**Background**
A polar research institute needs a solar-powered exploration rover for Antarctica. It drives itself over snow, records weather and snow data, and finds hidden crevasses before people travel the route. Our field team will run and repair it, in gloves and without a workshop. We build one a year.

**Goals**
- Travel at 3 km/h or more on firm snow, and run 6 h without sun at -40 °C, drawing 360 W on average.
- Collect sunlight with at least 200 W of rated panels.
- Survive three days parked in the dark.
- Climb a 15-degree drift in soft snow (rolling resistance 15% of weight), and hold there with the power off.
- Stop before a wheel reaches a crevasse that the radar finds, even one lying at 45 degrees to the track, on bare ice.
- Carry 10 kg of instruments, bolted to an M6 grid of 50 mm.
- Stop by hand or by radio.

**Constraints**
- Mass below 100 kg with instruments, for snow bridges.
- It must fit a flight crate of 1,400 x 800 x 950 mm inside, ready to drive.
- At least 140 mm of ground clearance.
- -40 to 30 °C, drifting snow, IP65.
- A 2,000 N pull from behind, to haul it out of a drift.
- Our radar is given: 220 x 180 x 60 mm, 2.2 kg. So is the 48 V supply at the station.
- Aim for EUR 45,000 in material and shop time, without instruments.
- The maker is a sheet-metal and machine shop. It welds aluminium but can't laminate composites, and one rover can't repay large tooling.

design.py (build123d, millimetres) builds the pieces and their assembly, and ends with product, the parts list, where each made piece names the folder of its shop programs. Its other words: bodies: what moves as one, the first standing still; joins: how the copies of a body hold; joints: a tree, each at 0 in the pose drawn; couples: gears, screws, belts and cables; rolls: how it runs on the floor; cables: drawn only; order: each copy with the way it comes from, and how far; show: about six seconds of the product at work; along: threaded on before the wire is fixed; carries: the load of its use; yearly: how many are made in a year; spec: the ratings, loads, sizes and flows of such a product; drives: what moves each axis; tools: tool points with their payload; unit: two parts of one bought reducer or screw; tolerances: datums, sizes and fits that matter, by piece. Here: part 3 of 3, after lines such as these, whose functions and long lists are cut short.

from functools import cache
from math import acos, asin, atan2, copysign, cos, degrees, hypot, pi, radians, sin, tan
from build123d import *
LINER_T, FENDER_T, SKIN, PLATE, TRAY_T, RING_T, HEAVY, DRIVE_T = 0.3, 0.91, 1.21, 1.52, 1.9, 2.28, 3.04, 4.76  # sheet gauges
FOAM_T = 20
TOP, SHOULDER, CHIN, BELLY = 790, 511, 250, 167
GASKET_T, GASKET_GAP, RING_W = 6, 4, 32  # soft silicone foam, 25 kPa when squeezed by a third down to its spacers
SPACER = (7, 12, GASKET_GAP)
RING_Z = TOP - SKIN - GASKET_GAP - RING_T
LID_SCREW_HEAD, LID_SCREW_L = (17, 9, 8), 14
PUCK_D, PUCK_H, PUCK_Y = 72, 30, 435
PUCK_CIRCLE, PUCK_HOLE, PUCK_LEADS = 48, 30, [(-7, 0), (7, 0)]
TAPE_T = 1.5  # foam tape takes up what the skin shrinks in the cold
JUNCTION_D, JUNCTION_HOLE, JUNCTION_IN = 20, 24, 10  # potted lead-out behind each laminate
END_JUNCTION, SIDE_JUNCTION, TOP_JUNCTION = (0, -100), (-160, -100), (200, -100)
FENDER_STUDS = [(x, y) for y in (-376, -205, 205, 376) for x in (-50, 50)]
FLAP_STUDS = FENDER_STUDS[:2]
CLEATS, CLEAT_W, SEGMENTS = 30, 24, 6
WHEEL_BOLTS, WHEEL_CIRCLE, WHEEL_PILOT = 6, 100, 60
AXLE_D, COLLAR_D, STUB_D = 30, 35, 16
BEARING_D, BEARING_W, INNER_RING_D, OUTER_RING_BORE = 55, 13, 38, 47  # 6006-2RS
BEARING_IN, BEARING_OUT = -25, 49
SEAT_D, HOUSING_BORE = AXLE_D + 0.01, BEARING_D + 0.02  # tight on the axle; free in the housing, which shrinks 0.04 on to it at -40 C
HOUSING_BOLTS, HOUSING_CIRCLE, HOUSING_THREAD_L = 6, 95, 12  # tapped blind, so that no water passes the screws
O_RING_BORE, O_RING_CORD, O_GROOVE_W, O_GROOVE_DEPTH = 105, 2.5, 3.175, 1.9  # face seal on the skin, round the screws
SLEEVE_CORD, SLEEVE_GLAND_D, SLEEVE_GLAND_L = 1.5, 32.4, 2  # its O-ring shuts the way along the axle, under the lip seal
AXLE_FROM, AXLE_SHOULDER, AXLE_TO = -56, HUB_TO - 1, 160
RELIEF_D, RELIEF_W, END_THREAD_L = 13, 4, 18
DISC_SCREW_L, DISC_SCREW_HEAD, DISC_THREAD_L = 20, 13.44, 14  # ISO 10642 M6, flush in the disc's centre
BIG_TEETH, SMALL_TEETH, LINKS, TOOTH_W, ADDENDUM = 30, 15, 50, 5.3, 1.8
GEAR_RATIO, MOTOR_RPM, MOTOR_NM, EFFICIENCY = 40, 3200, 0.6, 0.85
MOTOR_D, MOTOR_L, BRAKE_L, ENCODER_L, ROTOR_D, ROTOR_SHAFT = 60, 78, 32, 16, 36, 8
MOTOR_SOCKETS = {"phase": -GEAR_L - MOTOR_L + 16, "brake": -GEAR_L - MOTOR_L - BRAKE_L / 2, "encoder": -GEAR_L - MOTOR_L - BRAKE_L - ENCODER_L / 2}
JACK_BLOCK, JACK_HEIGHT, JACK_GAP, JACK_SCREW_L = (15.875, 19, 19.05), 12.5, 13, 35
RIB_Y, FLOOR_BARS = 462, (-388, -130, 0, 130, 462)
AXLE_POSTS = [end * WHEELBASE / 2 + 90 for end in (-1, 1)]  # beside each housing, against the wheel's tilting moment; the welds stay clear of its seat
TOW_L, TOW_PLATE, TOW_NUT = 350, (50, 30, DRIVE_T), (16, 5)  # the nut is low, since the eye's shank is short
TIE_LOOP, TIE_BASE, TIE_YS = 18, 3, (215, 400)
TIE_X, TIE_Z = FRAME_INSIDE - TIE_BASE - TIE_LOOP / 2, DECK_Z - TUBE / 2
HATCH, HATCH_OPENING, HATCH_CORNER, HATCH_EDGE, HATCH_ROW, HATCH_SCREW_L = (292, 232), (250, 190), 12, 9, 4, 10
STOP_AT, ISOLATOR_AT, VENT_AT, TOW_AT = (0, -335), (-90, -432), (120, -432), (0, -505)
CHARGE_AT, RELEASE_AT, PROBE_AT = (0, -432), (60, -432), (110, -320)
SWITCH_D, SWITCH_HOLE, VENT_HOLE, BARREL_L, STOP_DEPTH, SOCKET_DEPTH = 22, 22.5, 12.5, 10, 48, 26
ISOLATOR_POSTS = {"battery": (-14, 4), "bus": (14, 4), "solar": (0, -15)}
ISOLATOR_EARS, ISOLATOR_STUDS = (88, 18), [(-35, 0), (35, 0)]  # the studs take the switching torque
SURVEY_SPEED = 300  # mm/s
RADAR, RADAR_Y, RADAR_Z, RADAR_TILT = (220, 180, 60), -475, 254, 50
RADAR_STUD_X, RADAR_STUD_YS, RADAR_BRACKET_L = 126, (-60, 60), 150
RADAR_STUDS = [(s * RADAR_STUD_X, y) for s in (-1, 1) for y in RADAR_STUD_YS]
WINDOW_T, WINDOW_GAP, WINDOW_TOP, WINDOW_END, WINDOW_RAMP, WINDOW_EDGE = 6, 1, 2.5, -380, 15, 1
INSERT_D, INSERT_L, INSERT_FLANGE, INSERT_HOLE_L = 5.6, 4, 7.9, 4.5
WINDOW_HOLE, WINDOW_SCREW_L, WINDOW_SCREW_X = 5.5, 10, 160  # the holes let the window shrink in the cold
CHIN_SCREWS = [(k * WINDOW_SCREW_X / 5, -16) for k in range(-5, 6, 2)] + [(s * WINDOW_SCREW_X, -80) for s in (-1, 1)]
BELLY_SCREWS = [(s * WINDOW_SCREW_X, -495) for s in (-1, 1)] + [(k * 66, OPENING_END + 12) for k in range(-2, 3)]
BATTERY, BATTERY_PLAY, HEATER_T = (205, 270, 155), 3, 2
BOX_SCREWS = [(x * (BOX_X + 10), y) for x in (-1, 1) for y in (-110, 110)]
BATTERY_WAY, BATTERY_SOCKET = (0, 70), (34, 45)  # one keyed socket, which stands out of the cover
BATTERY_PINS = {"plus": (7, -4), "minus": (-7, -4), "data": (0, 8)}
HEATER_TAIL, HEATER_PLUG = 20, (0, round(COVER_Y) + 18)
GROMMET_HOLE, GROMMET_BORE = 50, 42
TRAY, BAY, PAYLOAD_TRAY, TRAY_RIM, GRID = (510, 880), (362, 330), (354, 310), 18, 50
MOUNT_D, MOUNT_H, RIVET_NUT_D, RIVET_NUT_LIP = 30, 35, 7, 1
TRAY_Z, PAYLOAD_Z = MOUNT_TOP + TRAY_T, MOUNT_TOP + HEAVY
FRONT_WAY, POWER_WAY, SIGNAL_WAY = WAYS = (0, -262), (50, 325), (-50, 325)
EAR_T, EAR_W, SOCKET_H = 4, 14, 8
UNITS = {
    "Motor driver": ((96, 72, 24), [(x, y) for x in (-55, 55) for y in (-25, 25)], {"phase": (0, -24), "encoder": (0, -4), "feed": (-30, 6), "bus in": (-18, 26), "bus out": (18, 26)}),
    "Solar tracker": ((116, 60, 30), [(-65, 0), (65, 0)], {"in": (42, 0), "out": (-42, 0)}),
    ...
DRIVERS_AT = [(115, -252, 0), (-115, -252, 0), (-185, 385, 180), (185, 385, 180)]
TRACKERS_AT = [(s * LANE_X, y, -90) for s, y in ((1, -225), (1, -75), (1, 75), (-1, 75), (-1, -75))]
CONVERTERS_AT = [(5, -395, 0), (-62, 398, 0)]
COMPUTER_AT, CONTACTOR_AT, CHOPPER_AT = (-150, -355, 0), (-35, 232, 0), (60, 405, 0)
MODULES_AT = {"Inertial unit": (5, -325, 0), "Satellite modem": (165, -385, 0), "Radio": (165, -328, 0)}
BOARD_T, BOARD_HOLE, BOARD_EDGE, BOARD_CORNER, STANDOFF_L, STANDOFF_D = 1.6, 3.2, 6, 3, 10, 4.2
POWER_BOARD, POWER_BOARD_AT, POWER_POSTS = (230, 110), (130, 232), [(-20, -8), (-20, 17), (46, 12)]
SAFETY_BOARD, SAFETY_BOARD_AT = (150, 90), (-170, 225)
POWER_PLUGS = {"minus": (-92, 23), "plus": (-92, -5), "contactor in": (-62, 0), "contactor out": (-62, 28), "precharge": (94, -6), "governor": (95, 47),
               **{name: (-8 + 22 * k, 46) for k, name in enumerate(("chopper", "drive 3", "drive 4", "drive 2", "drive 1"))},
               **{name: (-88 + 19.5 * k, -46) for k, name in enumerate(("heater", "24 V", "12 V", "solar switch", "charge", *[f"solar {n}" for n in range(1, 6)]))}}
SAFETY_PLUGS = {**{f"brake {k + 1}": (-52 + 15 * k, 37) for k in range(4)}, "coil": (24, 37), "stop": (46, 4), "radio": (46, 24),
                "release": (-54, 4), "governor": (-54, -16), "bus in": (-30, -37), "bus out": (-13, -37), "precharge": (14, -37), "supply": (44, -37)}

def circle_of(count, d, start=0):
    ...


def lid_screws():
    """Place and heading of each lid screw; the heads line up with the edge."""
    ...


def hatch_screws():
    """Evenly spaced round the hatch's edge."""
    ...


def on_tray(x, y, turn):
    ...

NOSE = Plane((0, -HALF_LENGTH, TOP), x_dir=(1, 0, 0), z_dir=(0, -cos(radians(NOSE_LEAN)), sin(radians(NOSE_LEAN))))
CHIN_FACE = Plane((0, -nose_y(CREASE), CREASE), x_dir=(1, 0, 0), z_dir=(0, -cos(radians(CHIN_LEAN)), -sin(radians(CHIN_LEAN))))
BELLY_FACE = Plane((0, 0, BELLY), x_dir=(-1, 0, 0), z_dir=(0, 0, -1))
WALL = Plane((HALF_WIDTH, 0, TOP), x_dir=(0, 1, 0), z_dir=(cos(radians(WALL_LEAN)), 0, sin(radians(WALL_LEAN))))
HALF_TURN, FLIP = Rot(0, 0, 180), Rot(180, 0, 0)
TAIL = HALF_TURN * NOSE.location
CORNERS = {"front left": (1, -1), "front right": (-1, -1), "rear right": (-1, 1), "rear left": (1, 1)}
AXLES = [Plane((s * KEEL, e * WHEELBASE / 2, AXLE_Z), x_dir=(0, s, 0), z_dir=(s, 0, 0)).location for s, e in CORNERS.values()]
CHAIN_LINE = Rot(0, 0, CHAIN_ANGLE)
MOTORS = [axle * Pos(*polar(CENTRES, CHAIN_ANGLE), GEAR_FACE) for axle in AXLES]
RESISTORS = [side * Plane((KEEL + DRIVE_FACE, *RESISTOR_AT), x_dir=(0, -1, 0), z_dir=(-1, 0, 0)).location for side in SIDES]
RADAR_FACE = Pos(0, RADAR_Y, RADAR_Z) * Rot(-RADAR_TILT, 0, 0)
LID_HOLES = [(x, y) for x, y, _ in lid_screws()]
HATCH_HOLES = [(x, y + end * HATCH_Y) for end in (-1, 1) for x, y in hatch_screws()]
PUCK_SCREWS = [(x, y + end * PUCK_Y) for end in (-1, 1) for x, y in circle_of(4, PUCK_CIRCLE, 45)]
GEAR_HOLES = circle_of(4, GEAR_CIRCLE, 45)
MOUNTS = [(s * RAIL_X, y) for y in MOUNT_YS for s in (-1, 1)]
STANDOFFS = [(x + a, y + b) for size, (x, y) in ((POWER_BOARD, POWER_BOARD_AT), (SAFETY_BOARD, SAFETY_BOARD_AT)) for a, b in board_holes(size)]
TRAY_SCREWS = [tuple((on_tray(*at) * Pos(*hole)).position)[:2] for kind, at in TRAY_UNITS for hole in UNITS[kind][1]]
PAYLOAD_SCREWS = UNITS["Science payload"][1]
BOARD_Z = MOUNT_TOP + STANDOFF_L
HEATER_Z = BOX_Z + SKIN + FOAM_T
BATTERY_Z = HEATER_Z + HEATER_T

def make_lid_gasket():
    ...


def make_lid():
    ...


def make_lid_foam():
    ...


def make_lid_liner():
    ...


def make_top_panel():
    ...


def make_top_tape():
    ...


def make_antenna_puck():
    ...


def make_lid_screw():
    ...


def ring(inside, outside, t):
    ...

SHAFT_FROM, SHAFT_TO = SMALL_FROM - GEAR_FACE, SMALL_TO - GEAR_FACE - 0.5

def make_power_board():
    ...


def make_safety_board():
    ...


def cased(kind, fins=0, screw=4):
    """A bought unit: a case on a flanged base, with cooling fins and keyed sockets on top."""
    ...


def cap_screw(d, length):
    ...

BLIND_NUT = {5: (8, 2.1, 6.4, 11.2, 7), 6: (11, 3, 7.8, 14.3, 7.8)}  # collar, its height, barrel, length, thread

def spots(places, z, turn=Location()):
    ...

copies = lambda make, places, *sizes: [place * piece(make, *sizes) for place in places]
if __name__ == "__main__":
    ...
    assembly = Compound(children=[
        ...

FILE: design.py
        *copies(make_power_board, spots([POWER_BOARD_AT], BOARD_Z)),  # Power board
        *copies(make_safety_board, spots([SAFETY_BOARD_AT], BOARD_Z)),  # Safety board
        *copies(cap_screw, spots(STANDOFFS, BOARD_Z + BOARD_T), 3, 6),  # Board screw, thread lock
        *copies(cased, [Pos(0, 0, PAYLOAD_Z)], "Science payload", 0, 6),  # Science payload
        *copies(cap_screw, spots(PAYLOAD_SCREWS, PAYLOAD_Z + EAR_T), 6, 12),  # Payload screw, thread lock

        *copies(make_lid_gasket, [Pos(0, 0, RING_Z + RING_T - (GASKET_T - GASKET_GAP) / 2)]),  # Lid gasket
        *copies(ring, spots(LID_HOLES, RING_Z + RING_T), *SPACER),  # Gasket spacer
        *copies(make_lid, [Pos(0, 0, TOP - SKIN)]),  # Lid
        *copies(make_lid_foam, [Pos(0, 0, TOP - SKIN - FOAM_T)]),  # Lid foam
        *copies(make_lid_liner, [Pos(0, 0, TOP - SKIN - FOAM_T - LINER_T)]),  # Lid liner
        *copies(make_top_tape, [Pos(0, 0, TOP)]),  # Top tape
        *copies(make_top_panel, [Pos(0, 0, TOP + TAPE_T)]),  # Top solar panel
        *copies(make_antenna_puck, spots([(0, -PUCK_Y), (0, PUCK_Y)], TOP)),  # Antenna puck
        *copies(cap_screw, spots(PUCK_SCREWS, TOP - SKIN, FLIP), 4, 8),  # Puck screw, nylon patch
        *copies(make_lid_screw, [Pos(x, y, TOP) * Rot(0, 0, heading) for x, y, heading in lid_screws()]),  # Lid screw
    ])


# ---- What the pieces are
SHEET, BAR = "aluminium 5052-H32", "aluminium 6061-T6"
WHITE, DARK, BARE, NAVY = "#e4e6ea paint", "#303134 paint", "aluminium", "#1b2150 plastic"
MADE = {
    (BAR, WHITE): ["Lower rail", "Upper rail", "Keel post", "Floor bar", "Shoulder beam", "Outrigger", "Stanchion", "Tow bar", "Tow strut", "Switch bar", "Radar bracket", "Drive plate", "Jack block"],
    (SHEET, WHITE): ["Battery tray", "Window frame", "Belly", "Belly hatch", "Flank", "Nose", "Tail", "Lid flange", "Lid"],
    (SHEET, DARK): ["Fender", "Wedge", "Wedge cheek", "Inner rim", "Outer rim", "Wheel well"],
    (BAR, DARK): ["Wheel web"],
    (SHEET, BARE): ["Motor bracket", "Battery cover", "Electronics tray", "Payload tray", "Lid liner"],
    (BAR, BARE): ["Axle housing", "Hub", "Disc boss"],
    ("aluminium 7075-T6", "dark grey anodised aluminium"): ["Axle sprocket"],
    ("alloy steel 42CrMo4", "blackened steel"): ["Motor sprocket"],
    ("stainless steel 303", "stainless steel"): ["Axle", "Seal sleeve"],
    ("stainless steel 304", "stainless steel"): ["End washer", "Sprocket washer", "Tow plate"],
    ("rubber EPDM", "#26272a rubber"): ["Tread segment"],
    ("PC", "#74acd8 plastic"): ["Wheel disc"],
    ("PC", "#303134 plastic"): ["Flap"],
    ("PC", "#e4e6ea plastic"): ["Radar window"],
    ("foam", "#e4e6ea plastic"): ["Lid gasket", "Belly gasket", "Nose pad", "Tail pad", "Side tape", "Top tape", "Window tape", "Wall foam", "Shoulder foam", "End foam",
                                  "Front deck foam", "Rear deck foam", "Hatch foam", "Lid foam"],
    ("foam", "#b9c4a8 plastic"): ["Battery floor foam", "Battery side foam", "Battery end foam", "Battery top foam", "Battery pad"],
    ("FR4", "green plastic"): ["Power board", "Safety board"],
}
CATALOGUE = {
    "Bracket stud": "STUD M8x20", "Fender stud": "STUD M5x12", "Radar stud": "STUD M5x16", "Isolator stud": "STUD M5x16", "Clinch nut M6": "CLINCH M6", "Clinch nut M5": "CLINCH M5", "Clinch nut M4": "CLINCH M4",
    "Standoff": "STANDOFF M3x10", "Bracket washer": "ISO7089 M8", "Window washer": "ISO7089 M4", "Bracket nut": "ISO7040 M8", "Lock nut M5": "ISO7040 M5", "Hub nut": "ISO7040 M16",
    "Disc screw, nylon patch": f"ISO10642 M6x{DISC_SCREW_L}", "Housing screw, thread lock": "ISO4762 M6x16", "Axle end screw, thread lock": "ISO4762 M8x20",
    "Gearhead screw, thread lock": "ISO4762 M5x12", "Sprocket screw, thread lock": "ISO4762 M5x16", "Resistor screw, thread lock": "ISO4762 M4x8",
    "Wheel screw, thread lock": "ISO4762 M8x16", "Cover screw, thread lock": "ISO4762 M5x6", "Tray screw, thread lock": "ISO4762 M5x10",
    "Unit screw, thread lock": "ISO4762 M4x8", "Puck screw, nylon patch": "ISO4762 M4x8", "Board screw, thread lock": "ISO4762 M3x6", "Payload screw, thread lock": "ISO4762 M6x12",
    "Jack screw, nylon patch": f"ISO4017 M6x{JACK_SCREW_L}", "Window screw, nylon patch": f"ISO4762 M4x{WINDOW_SCREW_L}", "Belly screw, nylon patch": f"ISO7380 M5x{HATCH_SCREW_L}",
}
GEARMOTOR = ("planetary gearbox 40:1, 70 mm, taper-roller output bearings for 2800 N radial, grease for -40 C, "
             "with brushless motor 48 V 200 W 0.6 N m 3200 rpm, spring brake 24 V 1 N m, Hall sensors and magnetic encoder")
BEARING = "ball bearing 6006-2RS C3, 30 x 55 x 13, stainless, low-temperature grease"
STOP_BUTTON, ISOLATOR = "emergency stop button 22 mm, latching, two opening contacts 24 V 6 A, IP67", "two-pole battery isolator switch 60 V 100 A with two fixing ears, IP67"
LARGE_WASHER = "washer ISO 7093 M5, 5.3 x 15 x 1.2"
THREAD_PITCH = {4: 0.7, 5: 0.8, 6: 1, 8: 1.25, 10: 1.5, 12: 1.5, 16: 2, 22: 1.5}


def thread(d, z0, z1, places=((0, 0),), male=False):
    return [{"male": male, "d": d, "pitch": THREAD_PITCH[d], "from": [x, y, z0], "to": [x, y, z1]} for x, y in places]


def unit(name, grams, material, finish=None, **more):
    return {"bought": name, "grams": grams, "material": material, "finish": finish or material, **more}


BOUGHT = {
    "Rivet nut": unit("rivet nut M5, knurled", 2, "stainless steel", threads=thread(5, RIVET_NUT_LIP, -11)),
    "Blind nut M6": unit("blind self-clinching nut M6, closed end", 3.7, "stainless steel", threads=thread(6, -0.9, BLIND_NUT[6][4])),
    "Blind nut M5": unit("blind self-clinching nut M5, closed end", 1.7, "stainless steel", threads=thread(5, -0.9, BLIND_NUT[5][4])),
    "Window insert": unit("flanged heat-set insert M4, short, knurled", 0.7, "brass", threads=thread(4, -WINDOW_GAP, INSERT_L)),
    "Flap washer": unit(LARGE_WASHER, 1.5, "stainless steel"),
    "Stud washer": unit(LARGE_WASHER, 1.5, "stainless steel"),
    "Belly spacer": unit("spacer 5.3 x 10 x 2", 0.3, "aluminium"),
    "Gasket spacer": unit("spacer 7 x 12 x 4", 0.8, "aluminium"),
    "Cable tie": unit("cable tie 4.8 on a bonded base 19 x 19, cold grade", 2, "PA6", "black plastic"),
    "Housing O-ring": {"bought": f"ORING {O_RING_BORE}x{O_RING_CORD}", "material": "silicone"},
    "Sleeve O-ring": {"bought": f"ORING {AXLE_D}x{SLEEVE_CORD}", "material": "silicone"},
    "Bearing outer ring": unit(BEARING, 80, "stainless steel"),
    "Bearing inner ring": unit(BEARING, 36, "stainless steel"),
    "Circlip": unit("circlip DIN 472 55x2", 8, "stainless spring steel 301", "stainless steel", flexible=True),
    "Shaft seal": unit("radial shaft seal DIN 3760 40x55x7", 14, "silicone", "black rubber"),
    "Axle key": unit("parallel key DIN 6885 A 8x7x25", 10, "stainless steel"),
    "Motor key": unit("parallel key DIN 6885 A 5x5x18", 3, "steel C45", "steel"),
    "Hub washer": unit("washer DIN 7349 M16, 17 x 40 x 6", 48, "stainless steel"),
    "Chain": unit("roller chain ISO 606 06B-1, 50 links with connecting link, grease for -40 C", 190, "steel"),
    "Gearhead case": unit(GEARMOTOR, 1050, "steel", "blackened steel", threads=thread(5, 0, -11, GEAR_HOLES)),
    "Gearhead output": unit(GEARMOTOR, 550, "steel", threads=thread(5, SHAFT_TO, SHAFT_TO - 12.5)),
    "Motor stator": unit(GEARMOTOR, 700, "aluminium", "black paint"),
    "Motor rotor": unit(GEARMOTOR, 300, "steel"),
    "Motor brake": unit(GEARMOTOR, 280, "steel", "zinc steel"),
    "Motor encoder": unit(GEARMOTOR, 40, "PA6-GF30", "black plastic"),
    "Motor driver": unit("brushless servo driver 48 V 15 A with CAN and safe torque off, -40 C", 200, "aluminium", "#2b4f8a paint"),
    "Brake chopper": unit("brake chopper 48 V 10 A, on at 56.5 V, two outputs, -40 C", 140, "aluminium", "#2b4f8a paint"),
    "Brake resistor": unit("flat aluminium-cased brake resistor 16 ohm 150 W with thermal switch", 260, "aluminium"),
    "Wheel vent": unit("self-adhesive membrane vent 19, on a polyester carrier", 0.1, "PET", "black plastic"),
    "Nose solar panel": unit("solar laminate 12 V 42 W, made to outline", 520, "PET", NAVY),
    "Tail solar panel": unit("solar laminate 12 V 28 W, made to outline", 350, "PET", NAVY),
    "Side solar panel": unit("solar laminate 12 V 42 W, long, made to outline", 510, "PET", NAVY),
    "Top solar panel": unit("solar laminate 24 V 80 W, 540 x 770, high-gloss face", 960, "PET", "#d2cfc6 plastic"),
    "Emergency stop button": unit(STOP_BUTTON, 35, "PA6", "red plastic", threads=thread(SWITCH_D, 0, -BARREL_L, male=True)),
    "Stop contact block": unit(STOP_BUTTON, 45, "PA6", "yellow plastic", threads=thread(SWITCH_D, -SKIN, -BARREL_L - 2)),
    "Main isolator switch": unit(ISOLATOR, 135, "PA6", "black plastic", threads=thread(SWITCH_D, BARREL_L, 0, male=True)),
    "Isolator knob": unit(ISOLATOR, 30, "PA6", "red plastic", threads=thread(SWITCH_D, 0, BARREL_L + 2)),

    "Membrane vent": unit("membrane vent M12x1.5", 4, "PA6", "black plastic", threads=thread(12, 0, -BARREL_L, male=True)),
    "Vent nut": unit("gland lock nut M12x1.5", 1, "PA6", "black plastic", threads=thread(12, -SKIN, -SKIN - 5)),
    "Bulkhead nut": unit("gland lock nut M22x1.5", 3, "PA6", "black plastic", threads=thread(SWITCH_D, -SKIN, -SKIN - 5)),
    "Charge socket": unit("panel socket M22, three female contacts, 60 V 10 A, with captive cap, IP67", 25, "PA6", "black plastic", threads=thread(SWITCH_D, 0, -BARREL_L, male=True)),
    "Release socket": unit("breakaway panel socket M22, two contacts, 24 V 5 A, with captive cap, IP67", 25, "PA6", "yellow plastic", threads=thread(SWITCH_D, 0, -BARREL_L, male=True)),
    "Weather probe": unit("probe M22 for air temperature, humidity and snow-surface temperature, in a sun shield, 12 V, IP67", 70, "ASA", "white plastic",
                          threads=thread(SWITCH_D, 0, -BARREL_L, male=True)),
    "Tow eye": unit("eye bolt DIN 580 M10", 110, "stainless steel", threads=thread(10, 0, -17, male=True)),
    "Tow eye nut, thread lock": unit("thin nut ISO 4035 M10", 6, "stainless steel", threads=thread(10, 0, TOW_NUT[1])),
    "Crevasse radar": unit("ground-penetrating radar 900 MHz, 48 V 8 W over Ethernet, -40 C", 2200, "ABS", "#d9a514 plastic"),
    "Battery": unit("lithium-ion battery 48 V 55 Ah 2640 Wh, 143 cells 21700, with protection BMS, thermistor, 50 A fuse, keyed socket and handle", 12400, "aluminium", "#23408c paint"),
    "Battery heater": unit("self-adhesive heating foil 48 V 40 W with 10 C thermostat and thermal fuse", 90, "PET", "#b5502a plastic"),
    "Battery grommet": unit("grommet 50 x 42 for 1.2 sheet", 6, "silicone", "black rubber"),
    "Tray grommet": unit("grommet 50 x 42 for 1.9 sheet", 6, "silicone", "black rubber"),
    "Tray mount": unit("all-attitude anti-vibration mount 30 x 35, high-damping silicone, 250 N/mm every way, captive, snubbed at 2 mm, M5 stud and bush", 40, "silicone", "black rubber",
                       threads=thread(5, 0, -10, male=True) + thread(5, MOUNT_H, MOUNT_H - 11)),
    "Solar tracker": unit("boost solar charge tracker MPPT 48 V 8 A, limits itself to 54.6 V, -40 C", 180, "aluminium", "#c8ccd0 paint"),
    "Converter 12 V": unit("DC converter 48 V to 12 V 100 W with undervoltage cut-out, -40 C", 230, "aluminium"),
    "Converter 24 V": unit("DC converter 48 V to 24 V 100 W with undervoltage cut-out, -40 C", 230, "aluminium"),
    "Navigation computer": unit("fanless computer 12 V 20 W with CAN, USB, powered Ethernet and timed sleep, -40 C", 850, "aluminium", "#3a3d42 paint"),
    "Inertial unit": unit("inertial navigation unit with two-antenna GNSS receiver, 5 V USB", 90, "aluminium", "#c0561e paint"),
    "Satellite modem": unit("Iridium satellite modem, 5 V USB, external antenna", 90, "aluminium", "#3a3d42 paint"),
    "Radio": unit("868 MHz radio with remote stop contact, 5 V USB, external antenna", 90, "aluminium", "#3a3d42 paint"),
    "Drive contactor": unit("contactor 60 V 50 A with mirror contact, coil 24 V 4 W", 130, "PA6-GF30", "black plastic"),
    "Science payload": unit("weather and snow data logger with barometer, 48 V 6 W over Ethernet", 2800, "aluminium", "#8d939a paint"),
    "Antenna puck": unit("GNSS and data-link antenna, 72 mm, tapped metal base with gasket", 150, "ASA", "black plastic", threads=thread(4, 0, 9, circle_of(4, PUCK_CIRCLE, 45))),
    "Lid screw": unit(f"T-head thumb screw M6x{LID_SCREW_L}, stainless with black cap and nylon patch", 5, "stainless steel", "black plastic", threads=thread(6, 0, -LID_SCREW_L, male=True)),
}
PIECES = {
    **{name: {"folder": name.lower().replace(" ", "_"), "material": material, "finish": finish} for (material, finish), names in MADE.items() for name in names},
    **{name: {"bought": size, "material": "stainless steel"} for name, size in CATALOGUE.items()},
    **BOUGHT,
}
PIECES["Axle"]["threads"] = (thread(8, AXLE_FROM, AXLE_FROM + END_THREAD_L) + thread(STUB_D, AXLE_TO, AXLE_SHOULDER + RELIEF_W, male=True)
                             + thread(6, AXLE_TO, AXLE_TO - DISC_THREAD_L))


# ---- Harness: silicone wire, a keyed plug at each end
# 48 V bus: battery 55 Ah (50 A fuse) -> isolator, first pole -> power board.
# Solar rail: five trackers (3 A fuses) and the charge socket (10 A) -> isolator, second pole -> 15 A fuse -> bus. With the isolator off, no source reaches the bus.
# 48 V drive rail, 20 A rated, 40 A peak: bus -> contactor -> four 10 A fuses -> motor drivers -> phase leads. A relay precharges it through 33 ohm before the contactor closes.
# What the battery can't take back, the chopper (10 A fuse, on the drive rail) burns in two resistors on the drive plates: 400 W at most, 300 W for long.
# 48 V heater rail, 1 A: 3 A fuse -> battery heater, which has its own thermostat and thermal fuse.
# 24 V, 4 A: converter -> safety board -> stop button -> radio stop -> contactor coil, four brakes and the drivers' safe-torque-off inputs.
# The watchdog switches the returns and the precharge relay, and starts only if the contactor's mirror contact and the drive rail's voltage show it open.
# When the loop opens, the brakes' current dies in 33 V clamps, so that they set at once.
# Towing, on a rigid bar and at 2.5 km/h at most: 24 V from the tow vehicle -> release socket -> 3 A fuse -> governor -> second contact of the stop button -> four brakes, and nothing else.
# The stop button sets them, and so does pulling the plug. The towed motors charge the drive rail: between 30 and 45 V (2.8 and 4.2 km/h) the governor's relay opens and sets the brakes, short of the chopper's 56.5 V.
# 12 V, 8 A: converter -> computer, which feeds inertial unit, modem and radio (USB) and radar and payload (Ethernet); the payload feeds the weather probe.
# Each encoder goes to its driver. CAN, terminated at both ends: battery monitor -> safety board -> four drivers (with the safe-torque-off core) -> computer.
# Energy at -40 C: computer 20, battery heat 21, brakes 10 (held at half voltage), radar 8, converters 7, payload 6, contactor 4 and drivers 4 make 80 W.
# At 1 m/s, rolling on firm snow (0.08) takes 84 W, and the cold drag of the four drives (0.1 N m at each motor) 128 W; through motors and drivers (0.76) they draw 280 W.
# So 85% of the battery lasts 6.2 h or 22 km in the dark, and 13 h at the survey speed; soft snow (0.15) takes as much more as the sun gives, about 100 W.
# Parked, the computer sleeps and only the heater draws: 26 W in all, three and a half days without sun.
# Each cable is drawn as one line with all its cores. None crosses the bay but those of payload, battery and lid. The battery's long lead is tied to the rail;
# the others are laced into looms, whose lacing is left out
def point(place, *at):
    return (place * Pos(*at)).position


def socket(kind, place, name):
    (_, _, h), _, sockets = UNITS[kind]
    return point(place if isinstance(place, Location) else on_tray(*place), *sockets[name], h + SOCKET_H)


def power(name):
    return point(Pos(*POWER_BOARD_AT, BOARD_Z), *POWER_PLUGS[name], BOARD_T)


def safety(name):
    return point(Pos(*SAFETY_BOARD_AT, BOARD_Z), *SAFETY_PLUGS[name], BOARD_T)


def computer(name):
    return socket("Computer", COMPUTER_AT, name)


def module(which, name):
    return socket("Module", MODULES_AT[which], name)


def at_level(p, z):
    return Vector(p.X, p.Y, z)


def upright(p, z):
    """A lead that leaves its socket upright as far as the level z."""
    return [p, at_level(p, z)]


def straight_out(p, way, far):
    return [p, p + Vector(way) * far]


def motor(k, name, z):
    return upright(point(MOTORS[k], 0, MOTOR_D / 2 + SOCKET_H, MOTOR_SOCKETS[name]), z)


def driver(k, name):
    return socket("Motor driver", DRIVERS_AT[k], name)


def converter(k, name):
    return socket("Converter", CONVERTERS_AT[k], name)


def contactor(name):
    return socket("Contactor", CONTACTOR_AT, name)


def chopper(name):
    return socket("Brake chopper", CHOPPER_AT, name)


def payload(name):
    return socket("Science payload", Pos(0, 0, PAYLOAD_Z), name)


def resistor(k, far):
    return straight_out(socket("Brake resistor", RESISTORS[k], "lead"), Plane(RESISTORS[k]).z_dir, far)


def radar(z):
    """Straight out of its socket, and up ahead of the front left motor."""
    start, bend = straight_out(point(RADAR_FACE, 0, 0, RADAR[2] + SOCKET_H), Plane(RADAR_FACE).z_dir, 40)
    return [start, *upright(bend, z)]


def battery(name, z):
    return upright(point(Pos(*BATTERY_WAY, BATTERY_Z + BATTERY[2]), *BATTERY_PINS[name], BATTERY_SOCKET[1]), z)


def heater(z):
    return upright(Vector(*HEATER_PLUG, HEATER_Z + SOCKET_H), z)


def tail(at, far, depth=SOCKET_DEPTH):
    return straight_out(point(TAIL, *at, -depth), -Plane(TAIL).z_dir, far)


def isolator(name, far):
    return tail([a + b for a, b in zip(ISOLATOR_AT, ISOLATOR_POSTS[name])], far, STOP_DEPTH)


def through(way, slot, below, above):
    """Up through one of eight places in a tray grommet."""
    x, y = circle_of(8, GROMMET_BORE - 14)[slot]
    return [Vector(way[0] + x, way[1] + y, z) for z in (below, above)]


def past_bay(x, z, start, end):
    """Round the bay's corners between start and end, in the lane x and at the level z; nothing where there is no lane."""
    corners = [way * (BAY[1] / 2 + 15) for way in ((-1, 1) if start.Y < end.Y else (1, -1))]
    return [(x, y, z) for y in corners if x and (y - start.Y) * (y - end.Y) < 0]


def cable(d, colour, start, end, *via):
    """From start by the via points to end, with bends of over three diameters' radius."""
    corners = [*start, *map(Vector, via), *end[::-1]]
    ways = [(b - a).normalized() for a, b in zip(corners, corners[1:])]
    stations = [(corners[0], ways[0])]
    for corner, a, b in zip(corners[1:], ways, ways[1:]):
        back = 3.6 * d * tan(radians(a.get_angle(b)) / 2)
        stations += [(corner - a * back, a), (corner + b * back, b)]
    stations.append((corners[-1], ways[-1]))
    return {"d": d, "finish": f"{colour} rubber", "through": [["hull", [round(v, 2) for v in p], [round(v, 4) for v in way]] for p, way in stations]}


def hoop(d, colour, a, b, z, lane=None):
    return cable(d, colour, upright(a, z), upright(b, z), *past_bay(lane, z, a, b))


def riser(d, colour, start, way, slot, below, to, above, lane=None):
    """From the keel up through a grommet to a socket on the tray."""
    return cable(d, colour, start, upright(to, above), *through(way, slot, below, above), *past_bay(lane, above, Vector(way), to))


def junction(face, at, far):
    return straight_out(point(face, *at, -JUNCTION_IN), -Plane(face).z_dir, far)


def tracker(k, name):
    return socket("Solar tracker", TRACKERS_AT[k], name)


def puck(end, k):
    return Vector(PUCK_LEADS[k][0], end * PUCK_Y, TOP - 12)


MOTOR_WAYS = [FRONT_WAY, FRONT_WAY, SIGNAL_WAY, POWER_WAY]
CABLES = [
    # Solar
    cable(5, "black", junction(NOSE.location, END_JUNCTION, 80), upright(tracker(0, "in"), 608)),
    cable(5, "black", junction(WALL.location, SIDE_JUNCTION, 50), upright(tracker(1, "in"), 600)),
    cable(5, "black", junction(HALF_TURN * WALL.location, SIDE_JUNCTION, 50), upright(tracker(3, "in"), 604)),
    cable(5, "black", junction(TAIL, END_JUNCTION, 80), upright(tracker(4, "in"), 612), (-190, 180, 644)),
    cable(5, "black", junction(Pos(0, 0, TOP), TOP_JUNCTION, 45), upright(tracker(2, "in"), 618), (235, 120, 735), (120, 200, 740), (60, 60, 745)),  # service loop
    *[hoop(5, "red", tracker(k, "out"), power(f"solar {5 - k}"), *way) for k, way in enumerate(((612, 254), (616, 234), (628, 214), (662, -190), (656, -190)))],
    # Battery, isolator, charger and contactor
    cable(8, "red", battery("plus", 456), isolator("battery", 30), *[(TIE_X, y, TIE_Z) for y in (190, 422)]),
    riser(8, "red", isolator("bus", 28), POWER_WAY, 7, 476, power("plus"), 600),
    riser(8, "black", battery("minus", 468), POWER_WAY, 5, 490, power("minus"), 600),
    riser(6, "red", isolator("solar", 20), POWER_WAY, 0, 514, power("solar switch"), 600),
    riser(6, "red", tail(CHARGE_AT, 40), POWER_WAY, 1, 512, power("charge"), 608),
    riser(4, "orange", heater(380), POWER_WAY, 4, 504, power("heater"), 618),
    hoop(8, "red", power("contactor in"), contactor("in"), 642),
    hoop(8, "red", contactor("out"), power("contactor out"), 642),
    # Converters
    hoop(5, "red", power("12 V"), converter(0, "in"), 650, -190),
    hoop(5, "red", power("24 V"), converter(1, "in"), 612),
    hoop(5, "yellow", converter(0, "out"), computer("supply"), 642),
    hoop(5, "yellow", converter(1, "out"), safety("supply"), 622),
    # Drives
    *[hoop(6, "red", power(f"drive {k + 1}"), driver(k, "feed"), *way) for k, way in enumerate(((610, 190), (618, 190), (680, None), (610, None)))],
    *[riser(7, "orange", motor(k, "phase", z), MOTOR_WAYS[k], slot, below, driver(k, "phase"), above) for k, (z, slot, below, above) in enumerate(
        ((428, 7, 514, 614), (434, 5, 502, 614), (430, 2, 502, 614), (434, 2, 466, 616)))],
    *[riser(5, "green", motor(k, "encoder", z), MOTOR_WAYS[k], slot, below, driver(k, "encoder"), above) for k, (z, slot, below, above) in enumerate(
        ((426, 0, 506, 606), (422, 1, 502, 634), (426, 5, 516, 642), (448, 3, 510, 622)))],
    *[riser(4, "grey", motor(k, "brake", z), FRONT_WAY if k < 2 else SIGNAL_WAY, slot, below, safety(f"brake {k + 1}"), *way) for k, (z, slot, below, *way) in enumerate(
        ((422, 6, 514, 644, -198), (420, 3, 516, 608, -226), (432, 4, 512, 616), (420, 7, 516, 602)))],
    hoop(5, "red", power("chopper"), chopper("feed"), 646),
    riser(5, "white", resistor(0, 48), POWER_WAY, 6, 508, chopper("left"), 628),
    riser(5, "white", resistor(1, 20), FRONT_WAY, 2, 510, chopper("right"), 634, -226),
    # Stop loop, precharge and brake release; the stop button's lead has four cores
    riser(5, "yellow", tail(STOP_AT, 20, STOP_DEPTH), SIGNAL_WAY, 6, 488, safety("stop"), 600),
    hoop(4, "yellow", module("Radio", "second"), safety("radio"), 626, -190),
    hoop(4, "grey", safety("coil"), contactor("coil"), 628),
    hoop(4, "grey", safety("precharge"), power("precharge"), 630),
    riser(4, "yellow", tail(RELEASE_AT, 20), SIGNAL_WAY, 3, 512, safety("release"), 628),
    hoop(4, "yellow", safety("governor"), power("governor"), 670),
    # CAN bus
    riser(4, "violet", battery("data", 452), SIGNAL_WAY, 0, 508, safety("bus in"), 634),
    hoop(4, "violet", safety("bus out"), driver(2, "bus in"), 602),
    hoop(4, "violet", driver(2, "bus out"), driver(3, "bus in"), 602),
    hoop(4, "violet", driver(3, "bus out"), driver(0, "bus out"), 602, 190),
    hoop(4, "violet", driver(0, "bus in"), driver(1, "bus out"), 602),
    hoop(4, "violet", driver(1, "bus in"), computer("bus"), 628),
    # Instruments and aerials; the aerial leads hang slack, so that the lid can be lifted to unplug them
    riser(6, "blue", radar(410), FRONT_WAY, 4, 464, computer("radar"), 636),
    hoop(6, "blue", computer("payload"), payload("data"), 696),
    riser(4, "blue", tail(PROBE_AT, 38), SIGNAL_WAY, 1, 510, payload("probe"), 688),
    hoop(4, "black", computer("inertial"), module("Inertial unit", "data"), 696),
    hoop(4, "black", computer("modem"), module("Satellite modem", "data"), 690),
    hoop(4, "black", computer("radio"), module("Radio", "data"), 712),
    cable(5, "black", upright(puck(-1, 0), 750), upright(module("Inertial unit", "aerial"), 610), (-30, -150, 750), (-110, -150, 750)),
    cable(5, "black", upright(puck(-1, 1), 706), upright(module("Satellite modem", "aerial"), 618), (30, -150, 706), (110, -150, 706)),
    hoop(5, "black", puck(1, 0), module("Inertial unit", "second"), 708),
    hoop(5, "black", puck(1, 1), module("Radio", "aerial"), 710),
]

# ---- Joins and order of assembly
UP, DOWN = [0, 0, 1], [0, 0, -1]


def run(name, first, last=None):
    return [f"{name}-{n}" for n in range(first, (last or first) + 1)]


def share(name, k, count=1):
    """The copies of a piece that belong to the k-th corner or side."""
    return run(name, k * count + 1, (k + 1) * count)


def put(names, way=None, travel=40):
    names = [names] if isinstance(names, str) else names
    return {"put": names, "from": [round(v, 5) for v in way], "travel": travel} if way else {"put": names}


def lower(names, *moves):
    """In through the open top; the moves lead from its place to where it can rise."""
    return {"put": [names] if isinstance(names, str) else names, "path": [*[list(m) for m in moves], [0, 0, TOP]]}


def group(name, *steps):
    return {"group": name, "steps": list(steps)}


def joined(how, names, *others):
    return [[name, other, how] for name in ([names] if isinstance(names, str) else names) for other in others]


LID_NUTS, PAYLOAD_NUTS = run("Blind nut M6", 1, len(LID_HOLES)), run("Clinch nut M6", 1, len(PAYLOAD_SCREWS))
BOX_NUTS, TIES = run("Clinch nut M5", 1, len(BOX_SCREWS)), run("Cable tie", 1, len(TIE_YS))
POSTS, HATCH_NUTS, WINDOW_SCREWS = 3 + len(AXLE_POSTS), run("Blind nut M5", 1, len(HATCH_HOLES)), len(CHIN_SCREWS) + len(BELLY_SCREWS)
PLAIN_STUDS, EAR_STUDS, ISOLATOR_STUD_COPIES = len(FENDER_STUDS) - len(FLAP_STUDS), len(RADAR_STUDS) + len(ISOLATOR_STUDS), run("Isolator stud", 1, len(ISOLATOR_STUDS))
EAR_FIXINGS = [run(name, 2 * fender + 1, 2 * fender + EAR_STUDS) for name, fender in (("Stud washer", PLAIN_STUDS), ("Lock nut M5", len(FENDER_STUDS)))]
TRAY_NUTS, STANDOFF_COPIES = run("Clinch nut M4", 1, len(TRAY_SCREWS)), run("Standoff", 1, len(STANDOFFS))
SIDE_CORNERS = [(0, 3), (1, 2)]
NOSE_OUT, TAIL_OUT, RADAR_BACK = NOSE.z_dir, NOSE.z_dir.rotate(Axis.Z, 180), Plane(RADAR_FACE).z_dir
GEARMOTOR_PARTS = ("Gearhead case", "Gearhead output", "Motor stator", "Motor rotor", "Motor brake", "Motor encoder")


def side_joins(k):
    """TIG welds of the frame and skins; linings and laminates are bonded with elastic adhesive."""
    n, beams = k + 1, run("Shoulder beam", 1, 2)[::1 - 2 * k]
    low, high, skin, cross = f"Lower rail-{n}", f"Upper rail-{n}", f"Flank-{n}", [beams[0], f"Outrigger-{n}", beams[1]]
    return [*joined("weld", share("Keel post", k, POSTS), low, high), *joined("weld", run("Floor bar", 1, len(FLOOR_BARS)), low), *joined("weld", cross, high, skin),
            *[[a, b, "weld"] for a, b in zip(share("Stanchion", k, 3), cross)], *joined("weld", share("Stanchion", k, 3), skin, "Lid flange-1"),
            *joined("weld", f"Drive plate-{n}", low, high, *share("Keel post", k, POSTS)[3:]), *joined("weld", "Belly-1", low, skin), *joined("weld", skin, "Nose-1", "Tail-1", "Lid flange-1"),
            *joined("press", [stud for c in SIDE_CORNERS[k] for stud in share("Bracket stud", c, 4)], f"Drive plate-{n}"), *joined("press", share("Fender stud", k, len(FENDER_STUDS)), skin),
            *joined("crimp", run("Rivet nut", 1, len(MOUNTS))[1 - k::2], high), *joined("weld", f"Wedge-{n}", f"Fender-{n}", f"Wedge cheek-{n}"),
            *joined("weld", f"Tow strut-{n}", "Tow bar-1", share("Keel post", k, POSTS)[2 - 2 * k]),
            *joined("weld", f"Radar bracket-{2 - k}", share("Keel post", k, POSTS)[2 * k]), *joined("press", share("Radar stud", k, len(RADAR_STUD_YS)), f"Radar bracket-{n}"),
            *joined("glue", f"Side solar panel-{n}", f"Side tape-{n}"), *joined("glue", [f"Side tape-{n}", *share("Shoulder foam", k, 2)], skin),
            *joined("glue", f"Wall foam-{n}", *share("Stanchion", k, 3)), *joined("glue", share("End foam", k, 2), f"Shoulder beam-{n}"),
            *joined("rests", ["Front deck foam-1", "Rear deck foam-1", "Hatch foam-1"], high), *joined("weld", [f"Jack block-{c + 1}" for c in SIDE_CORNERS[k]], f"Drive plate-{n}"),
            *joined("glue", [f"Belly gasket-{n}", *share("Belly spacer", k, len(hatch_screws()))], f"Belly hatch-{n}"),
            *joined("glue", f"Battery side foam-{n}", "Battery tray-1"), *joined("glue", f"Battery end foam-{n}", "Battery cover-1"), *joined("glue", f"Battery pad-{n}", "Battery top foam-1")]


def corner_joins(k):
    n = k + 1
    halves, wells = [f"Inner rim-{n}", f"Outer rim-{n}"], share("Wheel well", k, 2)
    return [*joined("press", share("Bearing inner ring", k, 2), f"Axle-{n}"), *joined("press", f"Shaft seal-{n}", f"Axle housing-{n}"),
            *joined("weld", halves + wells, f"Wheel web-{n}"), *[[half, well, "weld"] for half, well in zip(halves, wells)], *joined("glue", f"Wheel vent-{n}", halves[0]),
            *joined("glue", share("Tread segment", k, SEGMENTS), *halves), *joined("glue", f"Wheel disc-{n}", f"Disc boss-{n}")]


# Clinch nuts, studs and standoffs are squeezed in until the sheet flows into their groove, and the window's inserts are melted in
JOINS = [
    *side_joins(0), *side_joins(1), *[join for k in range(4) for join in corner_joins(k)],
    *joined("weld", run("Floor bar", 2, 4), "Battery tray-1"), *joined("weld", ["Nose-1", "Tail-1"], "Belly-1", "Lid flange-1"), *joined("weld", ["Tow bar-1", "Switch bar-1"], "Tail-1"),
    *joined("weld", "Window frame-1", "Floor bar-1", "Belly-1", "Nose-1"), *joined("weld", run("Floor bar", 1, len(FLOOR_BARS)), "Belly-1"),
    *joined("glue", "Window tape-1", "Radar window-1"), *joined("press", run("Window insert", 1, WINDOW_SCREWS), "Radar window-1"), *joined("glue", TIES, "Upper rail-1"),
    *joined("press", HATCH_NUTS, "Belly-1"), *joined("press", ISOLATOR_STUD_COPIES, "Tail-1"),
    *joined("press", LID_NUTS, "Lid flange-1"), *joined("press", BOX_NUTS, "Battery tray-1"),
    *joined("press", PAYLOAD_NUTS, "Payload tray-1"), *joined("press", TRAY_NUTS + STANDOFF_COPIES, "Electronics tray-1"),
    *joined("glue", "Nose pad-1", "Nose-1", "Nose solar panel-1"), *joined("glue", "Tail pad-1", "Tail-1", "Tail solar panel-1"),
    *joined("glue", ["Lid foam-1", "Top tape-1"], "Lid-1"), *joined("glue", "Lid liner-1", "Lid foam-1"), *joined("glue", "Top solar panel-1", "Top tape-1"),
    *joined("glue", ["Lid gasket-1", *run("Gasket spacer", 1, len(LID_HOLES))], "Lid flange-1"),
    *joined("glue", "Battery floor foam-1", "Battery tray-1"), *joined("glue", "Battery top foam-1", "Battery cover-1"), *joined("glue", "Battery heater-1", "Battery floor foam-1"),
    *joined("rests", "Battery-1", "Battery heater-1"),  # the cover's pads press it down with 200 N
]


def frame_steps(k):
    n, out = k + 1, [1 - 2 * k, 0, 0]
    studs = [stud for c in SIDE_CORNERS[k] for stud in share("Bracket stud", c, 4)]
    return [put(share("Keel post", k, POSTS), UP), put(f"Upper rail-{n}", UP),
            group(f"drive plate {n}", put(f"Drive plate-{n}"), put(studs, out), put([f"Jack block-{c + 1}" for c in SIDE_CORNERS[k]], [2 * k - 1, 0, 0])), put(f"@drive plate {n}", out)]


def radar_bracket_steps(k):
    n = k + 1
    return [group(f"radar bracket {n}", put(f"Radar bracket-{n}"), put(share("Radar stud", k, len(RADAR_STUD_YS)), -RADAR_BACK, 20)), put(f"@radar bracket {n}", [1 - 2 * k, 0, 0])]


def end_foam_steps(k):
    s = 1 - 2 * k
    return [lower(name, (0, s * 40, 0), (-s * side * 60, 0, 0)) for name, side in zip(share("End foam", k, 2), (1, -1))]


def flank_steps(k):
    n = k + 1
    return [group(f"flank {n}", put(f"Flank-{n}"), put(share("Fender stud", k, len(FENDER_STUDS)), UP)), put(f"@flank {n}", [1 - 2 * k, 0, 0], 220)]


def trim_steps(k):
    n, s = k + 1, 1 - 2 * k
    return [lower(share("Shoulder foam", k, 2), (0, 0, 30), (-s * 100, 0, 0)), lower(f"Wall foam-{n}", (-s * 100, 0, 0)),
            *[put(f"{name}-{n}", WALL.z_dir.rotate(Axis.Z, 180 * k)) for name in ("Side tape", "Side solar panel")],
            group(f"fender {n}", put(f"Fender-{n}"), put(f"Wedge-{n}", DOWN), put(f"Wedge cheek-{n}", [s, 0, 0])),
            {"put": [f"@fender {n}"], "path": [[0, 0, -20], [s * 220, 0, 0]]}, put(f"Flap-{n}", DOWN, 20), put(share("Flap washer", k, len(FLAP_STUDS)), DOWN, 15),
            put(share("Stud washer", k, PLAIN_STUDS), DOWN, 15), put(share("Lock nut M5", k, len(FENDER_STUDS)), DOWN, 15)]


def window_steps():
    chin, belly = (1, len(CHIN_SCREWS)), (len(CHIN_SCREWS) + 1, WINDOW_SCREWS)
    inward, away = -CHIN_FACE.z_dir, (CHIN_FACE.z_dir + BELLY_FACE.z_dir).normalized()
    return [group("window", put("Radar window-1"), put(run("Window insert", *chin), inward, 15), put(run("Window insert", *belly), UP, 15), put("Window tape-1", -away)), put("@window", away),
            *[step for name in ("Window washer", "Window screw, nylon patch")
              for step in (lower(run(name, *chin), inward * 20, (0, 48, 0), (0, 0, 345), (0, 150, 0)), lower(run(name, *belly), (0, 0, 390), (0, 150, 0)))]]


def hatch_steps(k):
    n, count = k + 1, len(hatch_screws())
    return [group(f"belly hatch {n}", put(f"Belly hatch-{n}"), put(f"Belly gasket-{n}", UP), put(share("Belly spacer", k, count), UP)), put(f"@belly hatch {n}", DOWN),
            put(share("Belly screw, nylon patch", k, count), DOWN)]


def drive_steps(k, s):
    n, out, inward, to_motor = k + 1, [s, 0, 0], [-s, 0, 0], Plane(AXLES[k] * CHAIN_LINE).x_dir
    clips, keys = share("Circlip", k, 2), share("Axle key", k, 2)
    located, floating = zip(share("Bearing outer ring", k, 2), share("Bearing inner ring", k, 2))
    return [
        lower(f"Jack screw, nylon patch-{n}", to_motor * -JACK_SCREW_L, (-s * 40, 0, 0)),
        group(f"axle unit {n}", put(f"Axle housing-{n}"), put(clips[0], out), put(list(located), out), put(clips[1], out), put(f"Axle-{n}", inward, 210),
              put(list(floating), inward, 60), put(f"Shaft seal-{n}", out, 110), put(f"Seal sleeve-{n}", out, 110), put(f"Sleeve O-ring-{n}", out, 110), put(keys[1], to_motor),
              put(f"Hub-{n}", out, 110), put(f"Hub washer-{n}", out, 60), put(f"Hub nut-{n}", out, 60), put(f"Housing O-ring-{n}", inward, 70)),
        put(f"@axle unit {n}", out, 80), lower(share("Housing screw, thread lock", k, HOUSING_BOLTS), (-s * 75, 0, 0)), lower(keys[0], to_motor * 15, (-s * 30, 0, 0)),
        lower(f"Axle sprocket-{n}", (-s * 45, 0, 0)), lower(f"End washer-{n}", (-s * 15, 0, 0)), lower(f"Axle end screw, thread lock-{n}", (-s * 30, 0, 0))]


def motor_steps(k, s):
    n, out, inward, to_motor = k + 1, [s, 0, 0], [-s, 0, 0], Plane(AXLES[k] * CHAIN_LINE).x_dir
    return [
        group(f"gearmotor {n}", put(f"Motor bracket-{n}"), put([f"{part}-{n}" for part in GEARMOTOR_PARTS], inward), put(share("Gearhead screw, thread lock", k, 4), out, 60),
              put(f"Motor key-{n}", to_motor, 15), put(f"Motor sprocket-{n}", out, 60), put(f"Sprocket washer-{n}", out), put(f"Sprocket screw, thread lock-{n}", out)),
        lower(f"@gearmotor {n}", (-s * 30, 0, 0)), lower(share("Bracket washer", k, 4), (-s * 65, 0, 0)), lower(share("Bracket nut", k, 4), (-s * 65, 0, 0)),
        {"put": [f"Chain-{n}"], "in_place": "threaded"}]


def wheel_steps(k, s):
    n, out, inward = k + 1, [s, 0, 0], [-s, 0, 0]
    treads = [put(name, Plane(AXLES[k] * Rot(0, 0, 360 / SEGMENTS * j)).x_dir, 80) for j, name in enumerate(share("Tread segment", k, SEGMENTS))]
    inner_well, outer_well = share("Wheel well", k, 2)
    return [group(f"wheel {n}", put(f"Wheel web-{n}"), put(inner_well, inward), put(outer_well, out), put(f"Inner rim-{n}", inward, 90), put(f"Outer rim-{n}", out, 90),
                  put(f"Wheel vent-{n}", inward), *treads),
            put(f"@wheel {n}", out, 200), put(share("Wheel screw, thread lock", k, WHEEL_BOLTS), out, 110),
            group(f"disc {n}", put(f"Disc boss-{n}"), put(f"Wheel disc-{n}", out)), put(f"@disc {n}", out), put(f"Disc screw, nylon patch-{n}", out)]


def all_corners(steps):
    return [step for k, (s, _) in enumerate(CORNERS.values()) for step in steps(k, s)]


TRAY_UNIT_COPIES = [*run("Motor driver", 1, 4), *run("Solar tracker", 1, 5), "Converter 12 V-1", "Converter 24 V-1", "Navigation computer-1", *[f"{name}-1" for name in MODULES_AT],
                    "Drive contactor-1", "Brake chopper-1"]
ORDER = [
    put("Lower rail-1"), put(run("Floor bar", 1, len(FLOOR_BARS)), [-1, 0, 0]), put("Lower rail-2", [-1, 0, 0]),
    group("battery tray", put("Battery tray-1"), put(BOX_NUTS, DOWN, 10)), put("@battery tray", UP), *frame_steps(0), *frame_steps(1), *radar_bracket_steps(0), *radar_bracket_steps(1),
    put([*run("Shoulder beam", 1, 2), *run("Outrigger", 1, 2)], UP), put(run("Stanchion", 1, 6), UP), put(run("Tow strut", 1, 2), TAIL_OUT), put("Tow bar-1", TAIL_OUT, 60),
    put("Window frame-1", DOWN, 120), group("belly", put("Belly-1"), put(HATCH_NUTS, UP)), put("@belly", DOWN), *flank_steps(0), *flank_steps(1),
    put("Nose-1", [0, -1, 0]), group("tail", put("Tail-1"), put(ISOLATOR_STUD_COPIES, TAIL_OUT), put("Switch bar-1", -TAIL_OUT)), put("@tail", [0, 1, 0], 80),
    group("lid flange", put("Lid flange-1"), put(LID_NUTS, DOWN)), put("@lid flange", UP), put(run("Rivet nut", 1, len(MOUNTS)), UP),
    put(["Emergency stop button-1", "Membrane vent-1", "Charge socket-1", "Release socket-1", "Weather probe-1", "Tow eye-1"], TAIL_OUT),
    *[lower(name, -TAIL_OUT * 40, (0, -160, 0)) for name in ("Stop contact block-1", "Main isolator switch-1", "Vent nut-1", *run("Bulkhead nut", 1, 3), "Tow plate-1", "Tow eye nut, thread lock-1")],
    *[lower(names[len(RADAR_STUDS):], -TAIL_OUT * 60, (0, -160, 0)) for names in EAR_FIXINGS], put("Isolator knob-1", TAIL_OUT), *trim_steps(0), *trim_steps(1),
    put("Nose pad-1", NOSE_OUT), put("Nose solar panel-1", NOSE_OUT), put("Tail pad-1", TAIL_OUT), put("Tail solar panel-1", TAIL_OUT), *window_steps(),
    lower("Crevasse radar-1", RADAR_BACK * 25, (0, 115, 0)), *[lower(names[:len(RADAR_STUDS)], RADAR_BACK * 200) for names in EAR_FIXINGS], *all_corners(drive_steps), *all_corners(motor_steps),
    *[step for k, s in enumerate((1, -1)) for step in (lower(f"Brake resistor-{k + 1}", (-s * 40, 0, 0)), lower(share("Resistor screw, thread lock", k, 2), (-s * 50, 0, 0)))],
    lower(TIES, (-20, 0, 0)), *end_foam_steps(0), *end_foam_steps(1), lower(["Front deck foam-1", "Rear deck foam-1"]), put(run("Tray mount", 1, len(MOUNTS)), UP),
    group("electronics", put("Electronics tray-1"), put(TRAY_NUTS + STANDOFF_COPIES, DOWN), put(run("Tray grommet", 1, len(WAYS)), UP), put(TRAY_UNIT_COPIES, UP),
          put(run("Unit screw, thread lock", 1, len(TRAY_SCREWS)), UP), put(["Power board-1", "Safety board-1"], UP), put(run("Board screw, thread lock", 1, len(STANDOFFS)), UP)),
    lower("@electronics"),
    # From here to the payload tray everything goes in through the bay, and comes out that way again
    lower("Battery floor foam-1"), lower(run("Battery side foam", 1, 2)), lower("Battery heater-1", (0, 0, 170), (0, -25, 0)), lower("Battery-1"),
    group("battery cover", put("Battery cover-1"), put("Battery grommet-1", UP), put("Battery top foam-1", DOWN, 220), put(run("Battery end foam", 1, 2), DOWN, 200), put(run("Battery pad", 1, 2), DOWN, 200)),
    lower("@battery cover"), put(run("Cover screw, thread lock", 1, len(BOX_SCREWS)), UP), lower("Hatch foam-1"),
    group("payload", put("Payload tray-1"), put(PAYLOAD_NUTS, DOWN), put("Science payload-1", UP), put(run("Payload screw, thread lock", 1, 4), UP)), lower("@payload"),
    put(run("Tray screw, thread lock", 1, len(MOUNTS)), UP), *hatch_steps(0), *hatch_steps(1), *all_corners(wheel_steps),
    put("Lid gasket-1", UP), put(run("Gasket spacer", 1, len(LID_HOLES)), UP),
    group("lid", put("Lid-1"), put("Top tape-1", UP), put(["Top solar panel-1", *run("Antenna puck", 1, 2)], UP), put(run("Puck screw, nylon patch", 1, len(PUCK_SCREWS)), DOWN),
          put("Lid foam-1", DOWN), put("Lid liner-1", DOWN)),
    put("@lid", UP), put(run("Lid screw", 1, len(LID_HOLES)), UP),
]

# ---- Motion
RATIO = GEAR_RATIO * BIG_TEETH / SMALL_TEETH
TURNING = {
    "wheel": {"Axle": 1, "Bearing inner ring": 2, "Axle key": 2, "Seal sleeve": 1, "Sleeve O-ring": 1, "Hub": 1, "Hub washer": 1, "Hub nut": 1, "Axle sprocket": 1, "End washer": 1, "Axle end screw, thread lock": 1,
              "Wheel web": 1, "Inner rim": 1, "Outer rim": 1, "Wheel well": 2, "Wheel vent": 1, "Tread segment": SEGMENTS, "Wheel screw, thread lock": WHEEL_BOLTS,
              "Wheel disc": 1, "Disc boss": 1, "Disc screw, nylon patch": 1},
    "gearhead": {"Gearhead output": 1, "Motor key": 1, "Motor sprocket": 1, "Sprocket washer": 1, "Sprocket screw, thread lock": 1},
    "rotor": {"Motor rotor": 1},
}
WHEELS = [f"{corner} wheel" for corner in CORNERS]

product = {
    "name": "Solar-powered Antarctic rover, outdoor robot vehicle",
    "yearly": 1,
    "pieces": PIECES,
    "bodies": {"hull": ["Lower rail-1"], **{f"{corner} {kind}": [copy for name, count in parts.items() for copy in share(name, k, count)] for k, corner in enumerate(CORNERS) for kind, parts in TURNING.items()}},
    "joins": JOINS,
    "joints": [{"name": f"{corner} {kind}", "type": "hinge", "on": "hull", "moves": f"{corner} {kind}", "at": list((AXLES if kind == "wheel" else MOTORS)[k].position), "axis": [1, 0, 0]}
               for k, corner in enumerate(CORNERS) for kind in TURNING],
    "couples": [couple for n, corner in enumerate(CORNERS, 1) for couple in (
        {"follows": f"{corner} gearhead", "drive": f"{corner} wheel", "between": [f"Motor sprocket-{n}", f"Axle sprocket-{n}"], "belt": f"Chain-{n}", "ratio": BIG_TEETH / SMALL_TEETH},
        {"follows": f"{corner} rotor", "drive": f"{corner} gearhead", "ratio": GEAR_RATIO, "between": [f"Motor rotor-{n}", f"Gearhead output-{n}"], "unit": True})],
    # The drivers hold the peak to twice the rated current
    "drives": [{"joint": wheel, "by": [f"Motor stator-{n}", f"Motor rotor-{n}"], "rated": round(MOTOR_NM * RATIO * EFFICIENCY, -1), "peak": round(2 * MOTOR_NM * RATIO * EFFICIENCY, -1),
                "speed": 6 * MOTOR_RPM / RATIO, "brake": True} for n, wheel in enumerate(WHEELS, 1)],
    "rolls": {"along": [0, -1, 0], "wheels": [[wheel, *share("Tread segment", k, SEGMENTS)] for k, wheel in enumerate(WHEELS)]},
    "tools": [{"on": "Payload tray-1", "at": [0, 0, PAYLOAD_Z], "payload_kg": 10}],
    "carries": [{"on": ["Payload tray-1"], "newtons": 100}],
    "tolerances": {"Axle": {"features": [{"at": [SEAT_D / 2, 0, at + BEARING_W / 2], "size": "h5"} for at in (BEARING_IN, BEARING_OUT)]},
                   "Axle housing": {"features": [{"at": [HOUSING_BORE / 2, 0, BEARING_OUT + BEARING_W / 2], "size": "H7"}]}},
    "cables": CABLES,
    "order": ORDER,
    "show": [{"move": {"roll": 3.5 * SURVEY_SPEED}, "seconds": 3.5, "steady": True}, {"move": {"roll": 0}, "seconds": 2.5}],
    "spec": {"grams": 94000, "volts": 48, "watts": 360, "run_hours": 6, "ip": 65, "use": "vehicle, outdoor", "celsius": [-40, 30], "hot": {"Battery heater-1": 30},
             "loads": [{"on": "Tow eye-1", "newtons": 2000, "way": [0, 1, 0]}]},  # twice its weight, to haul it out of a drift
}
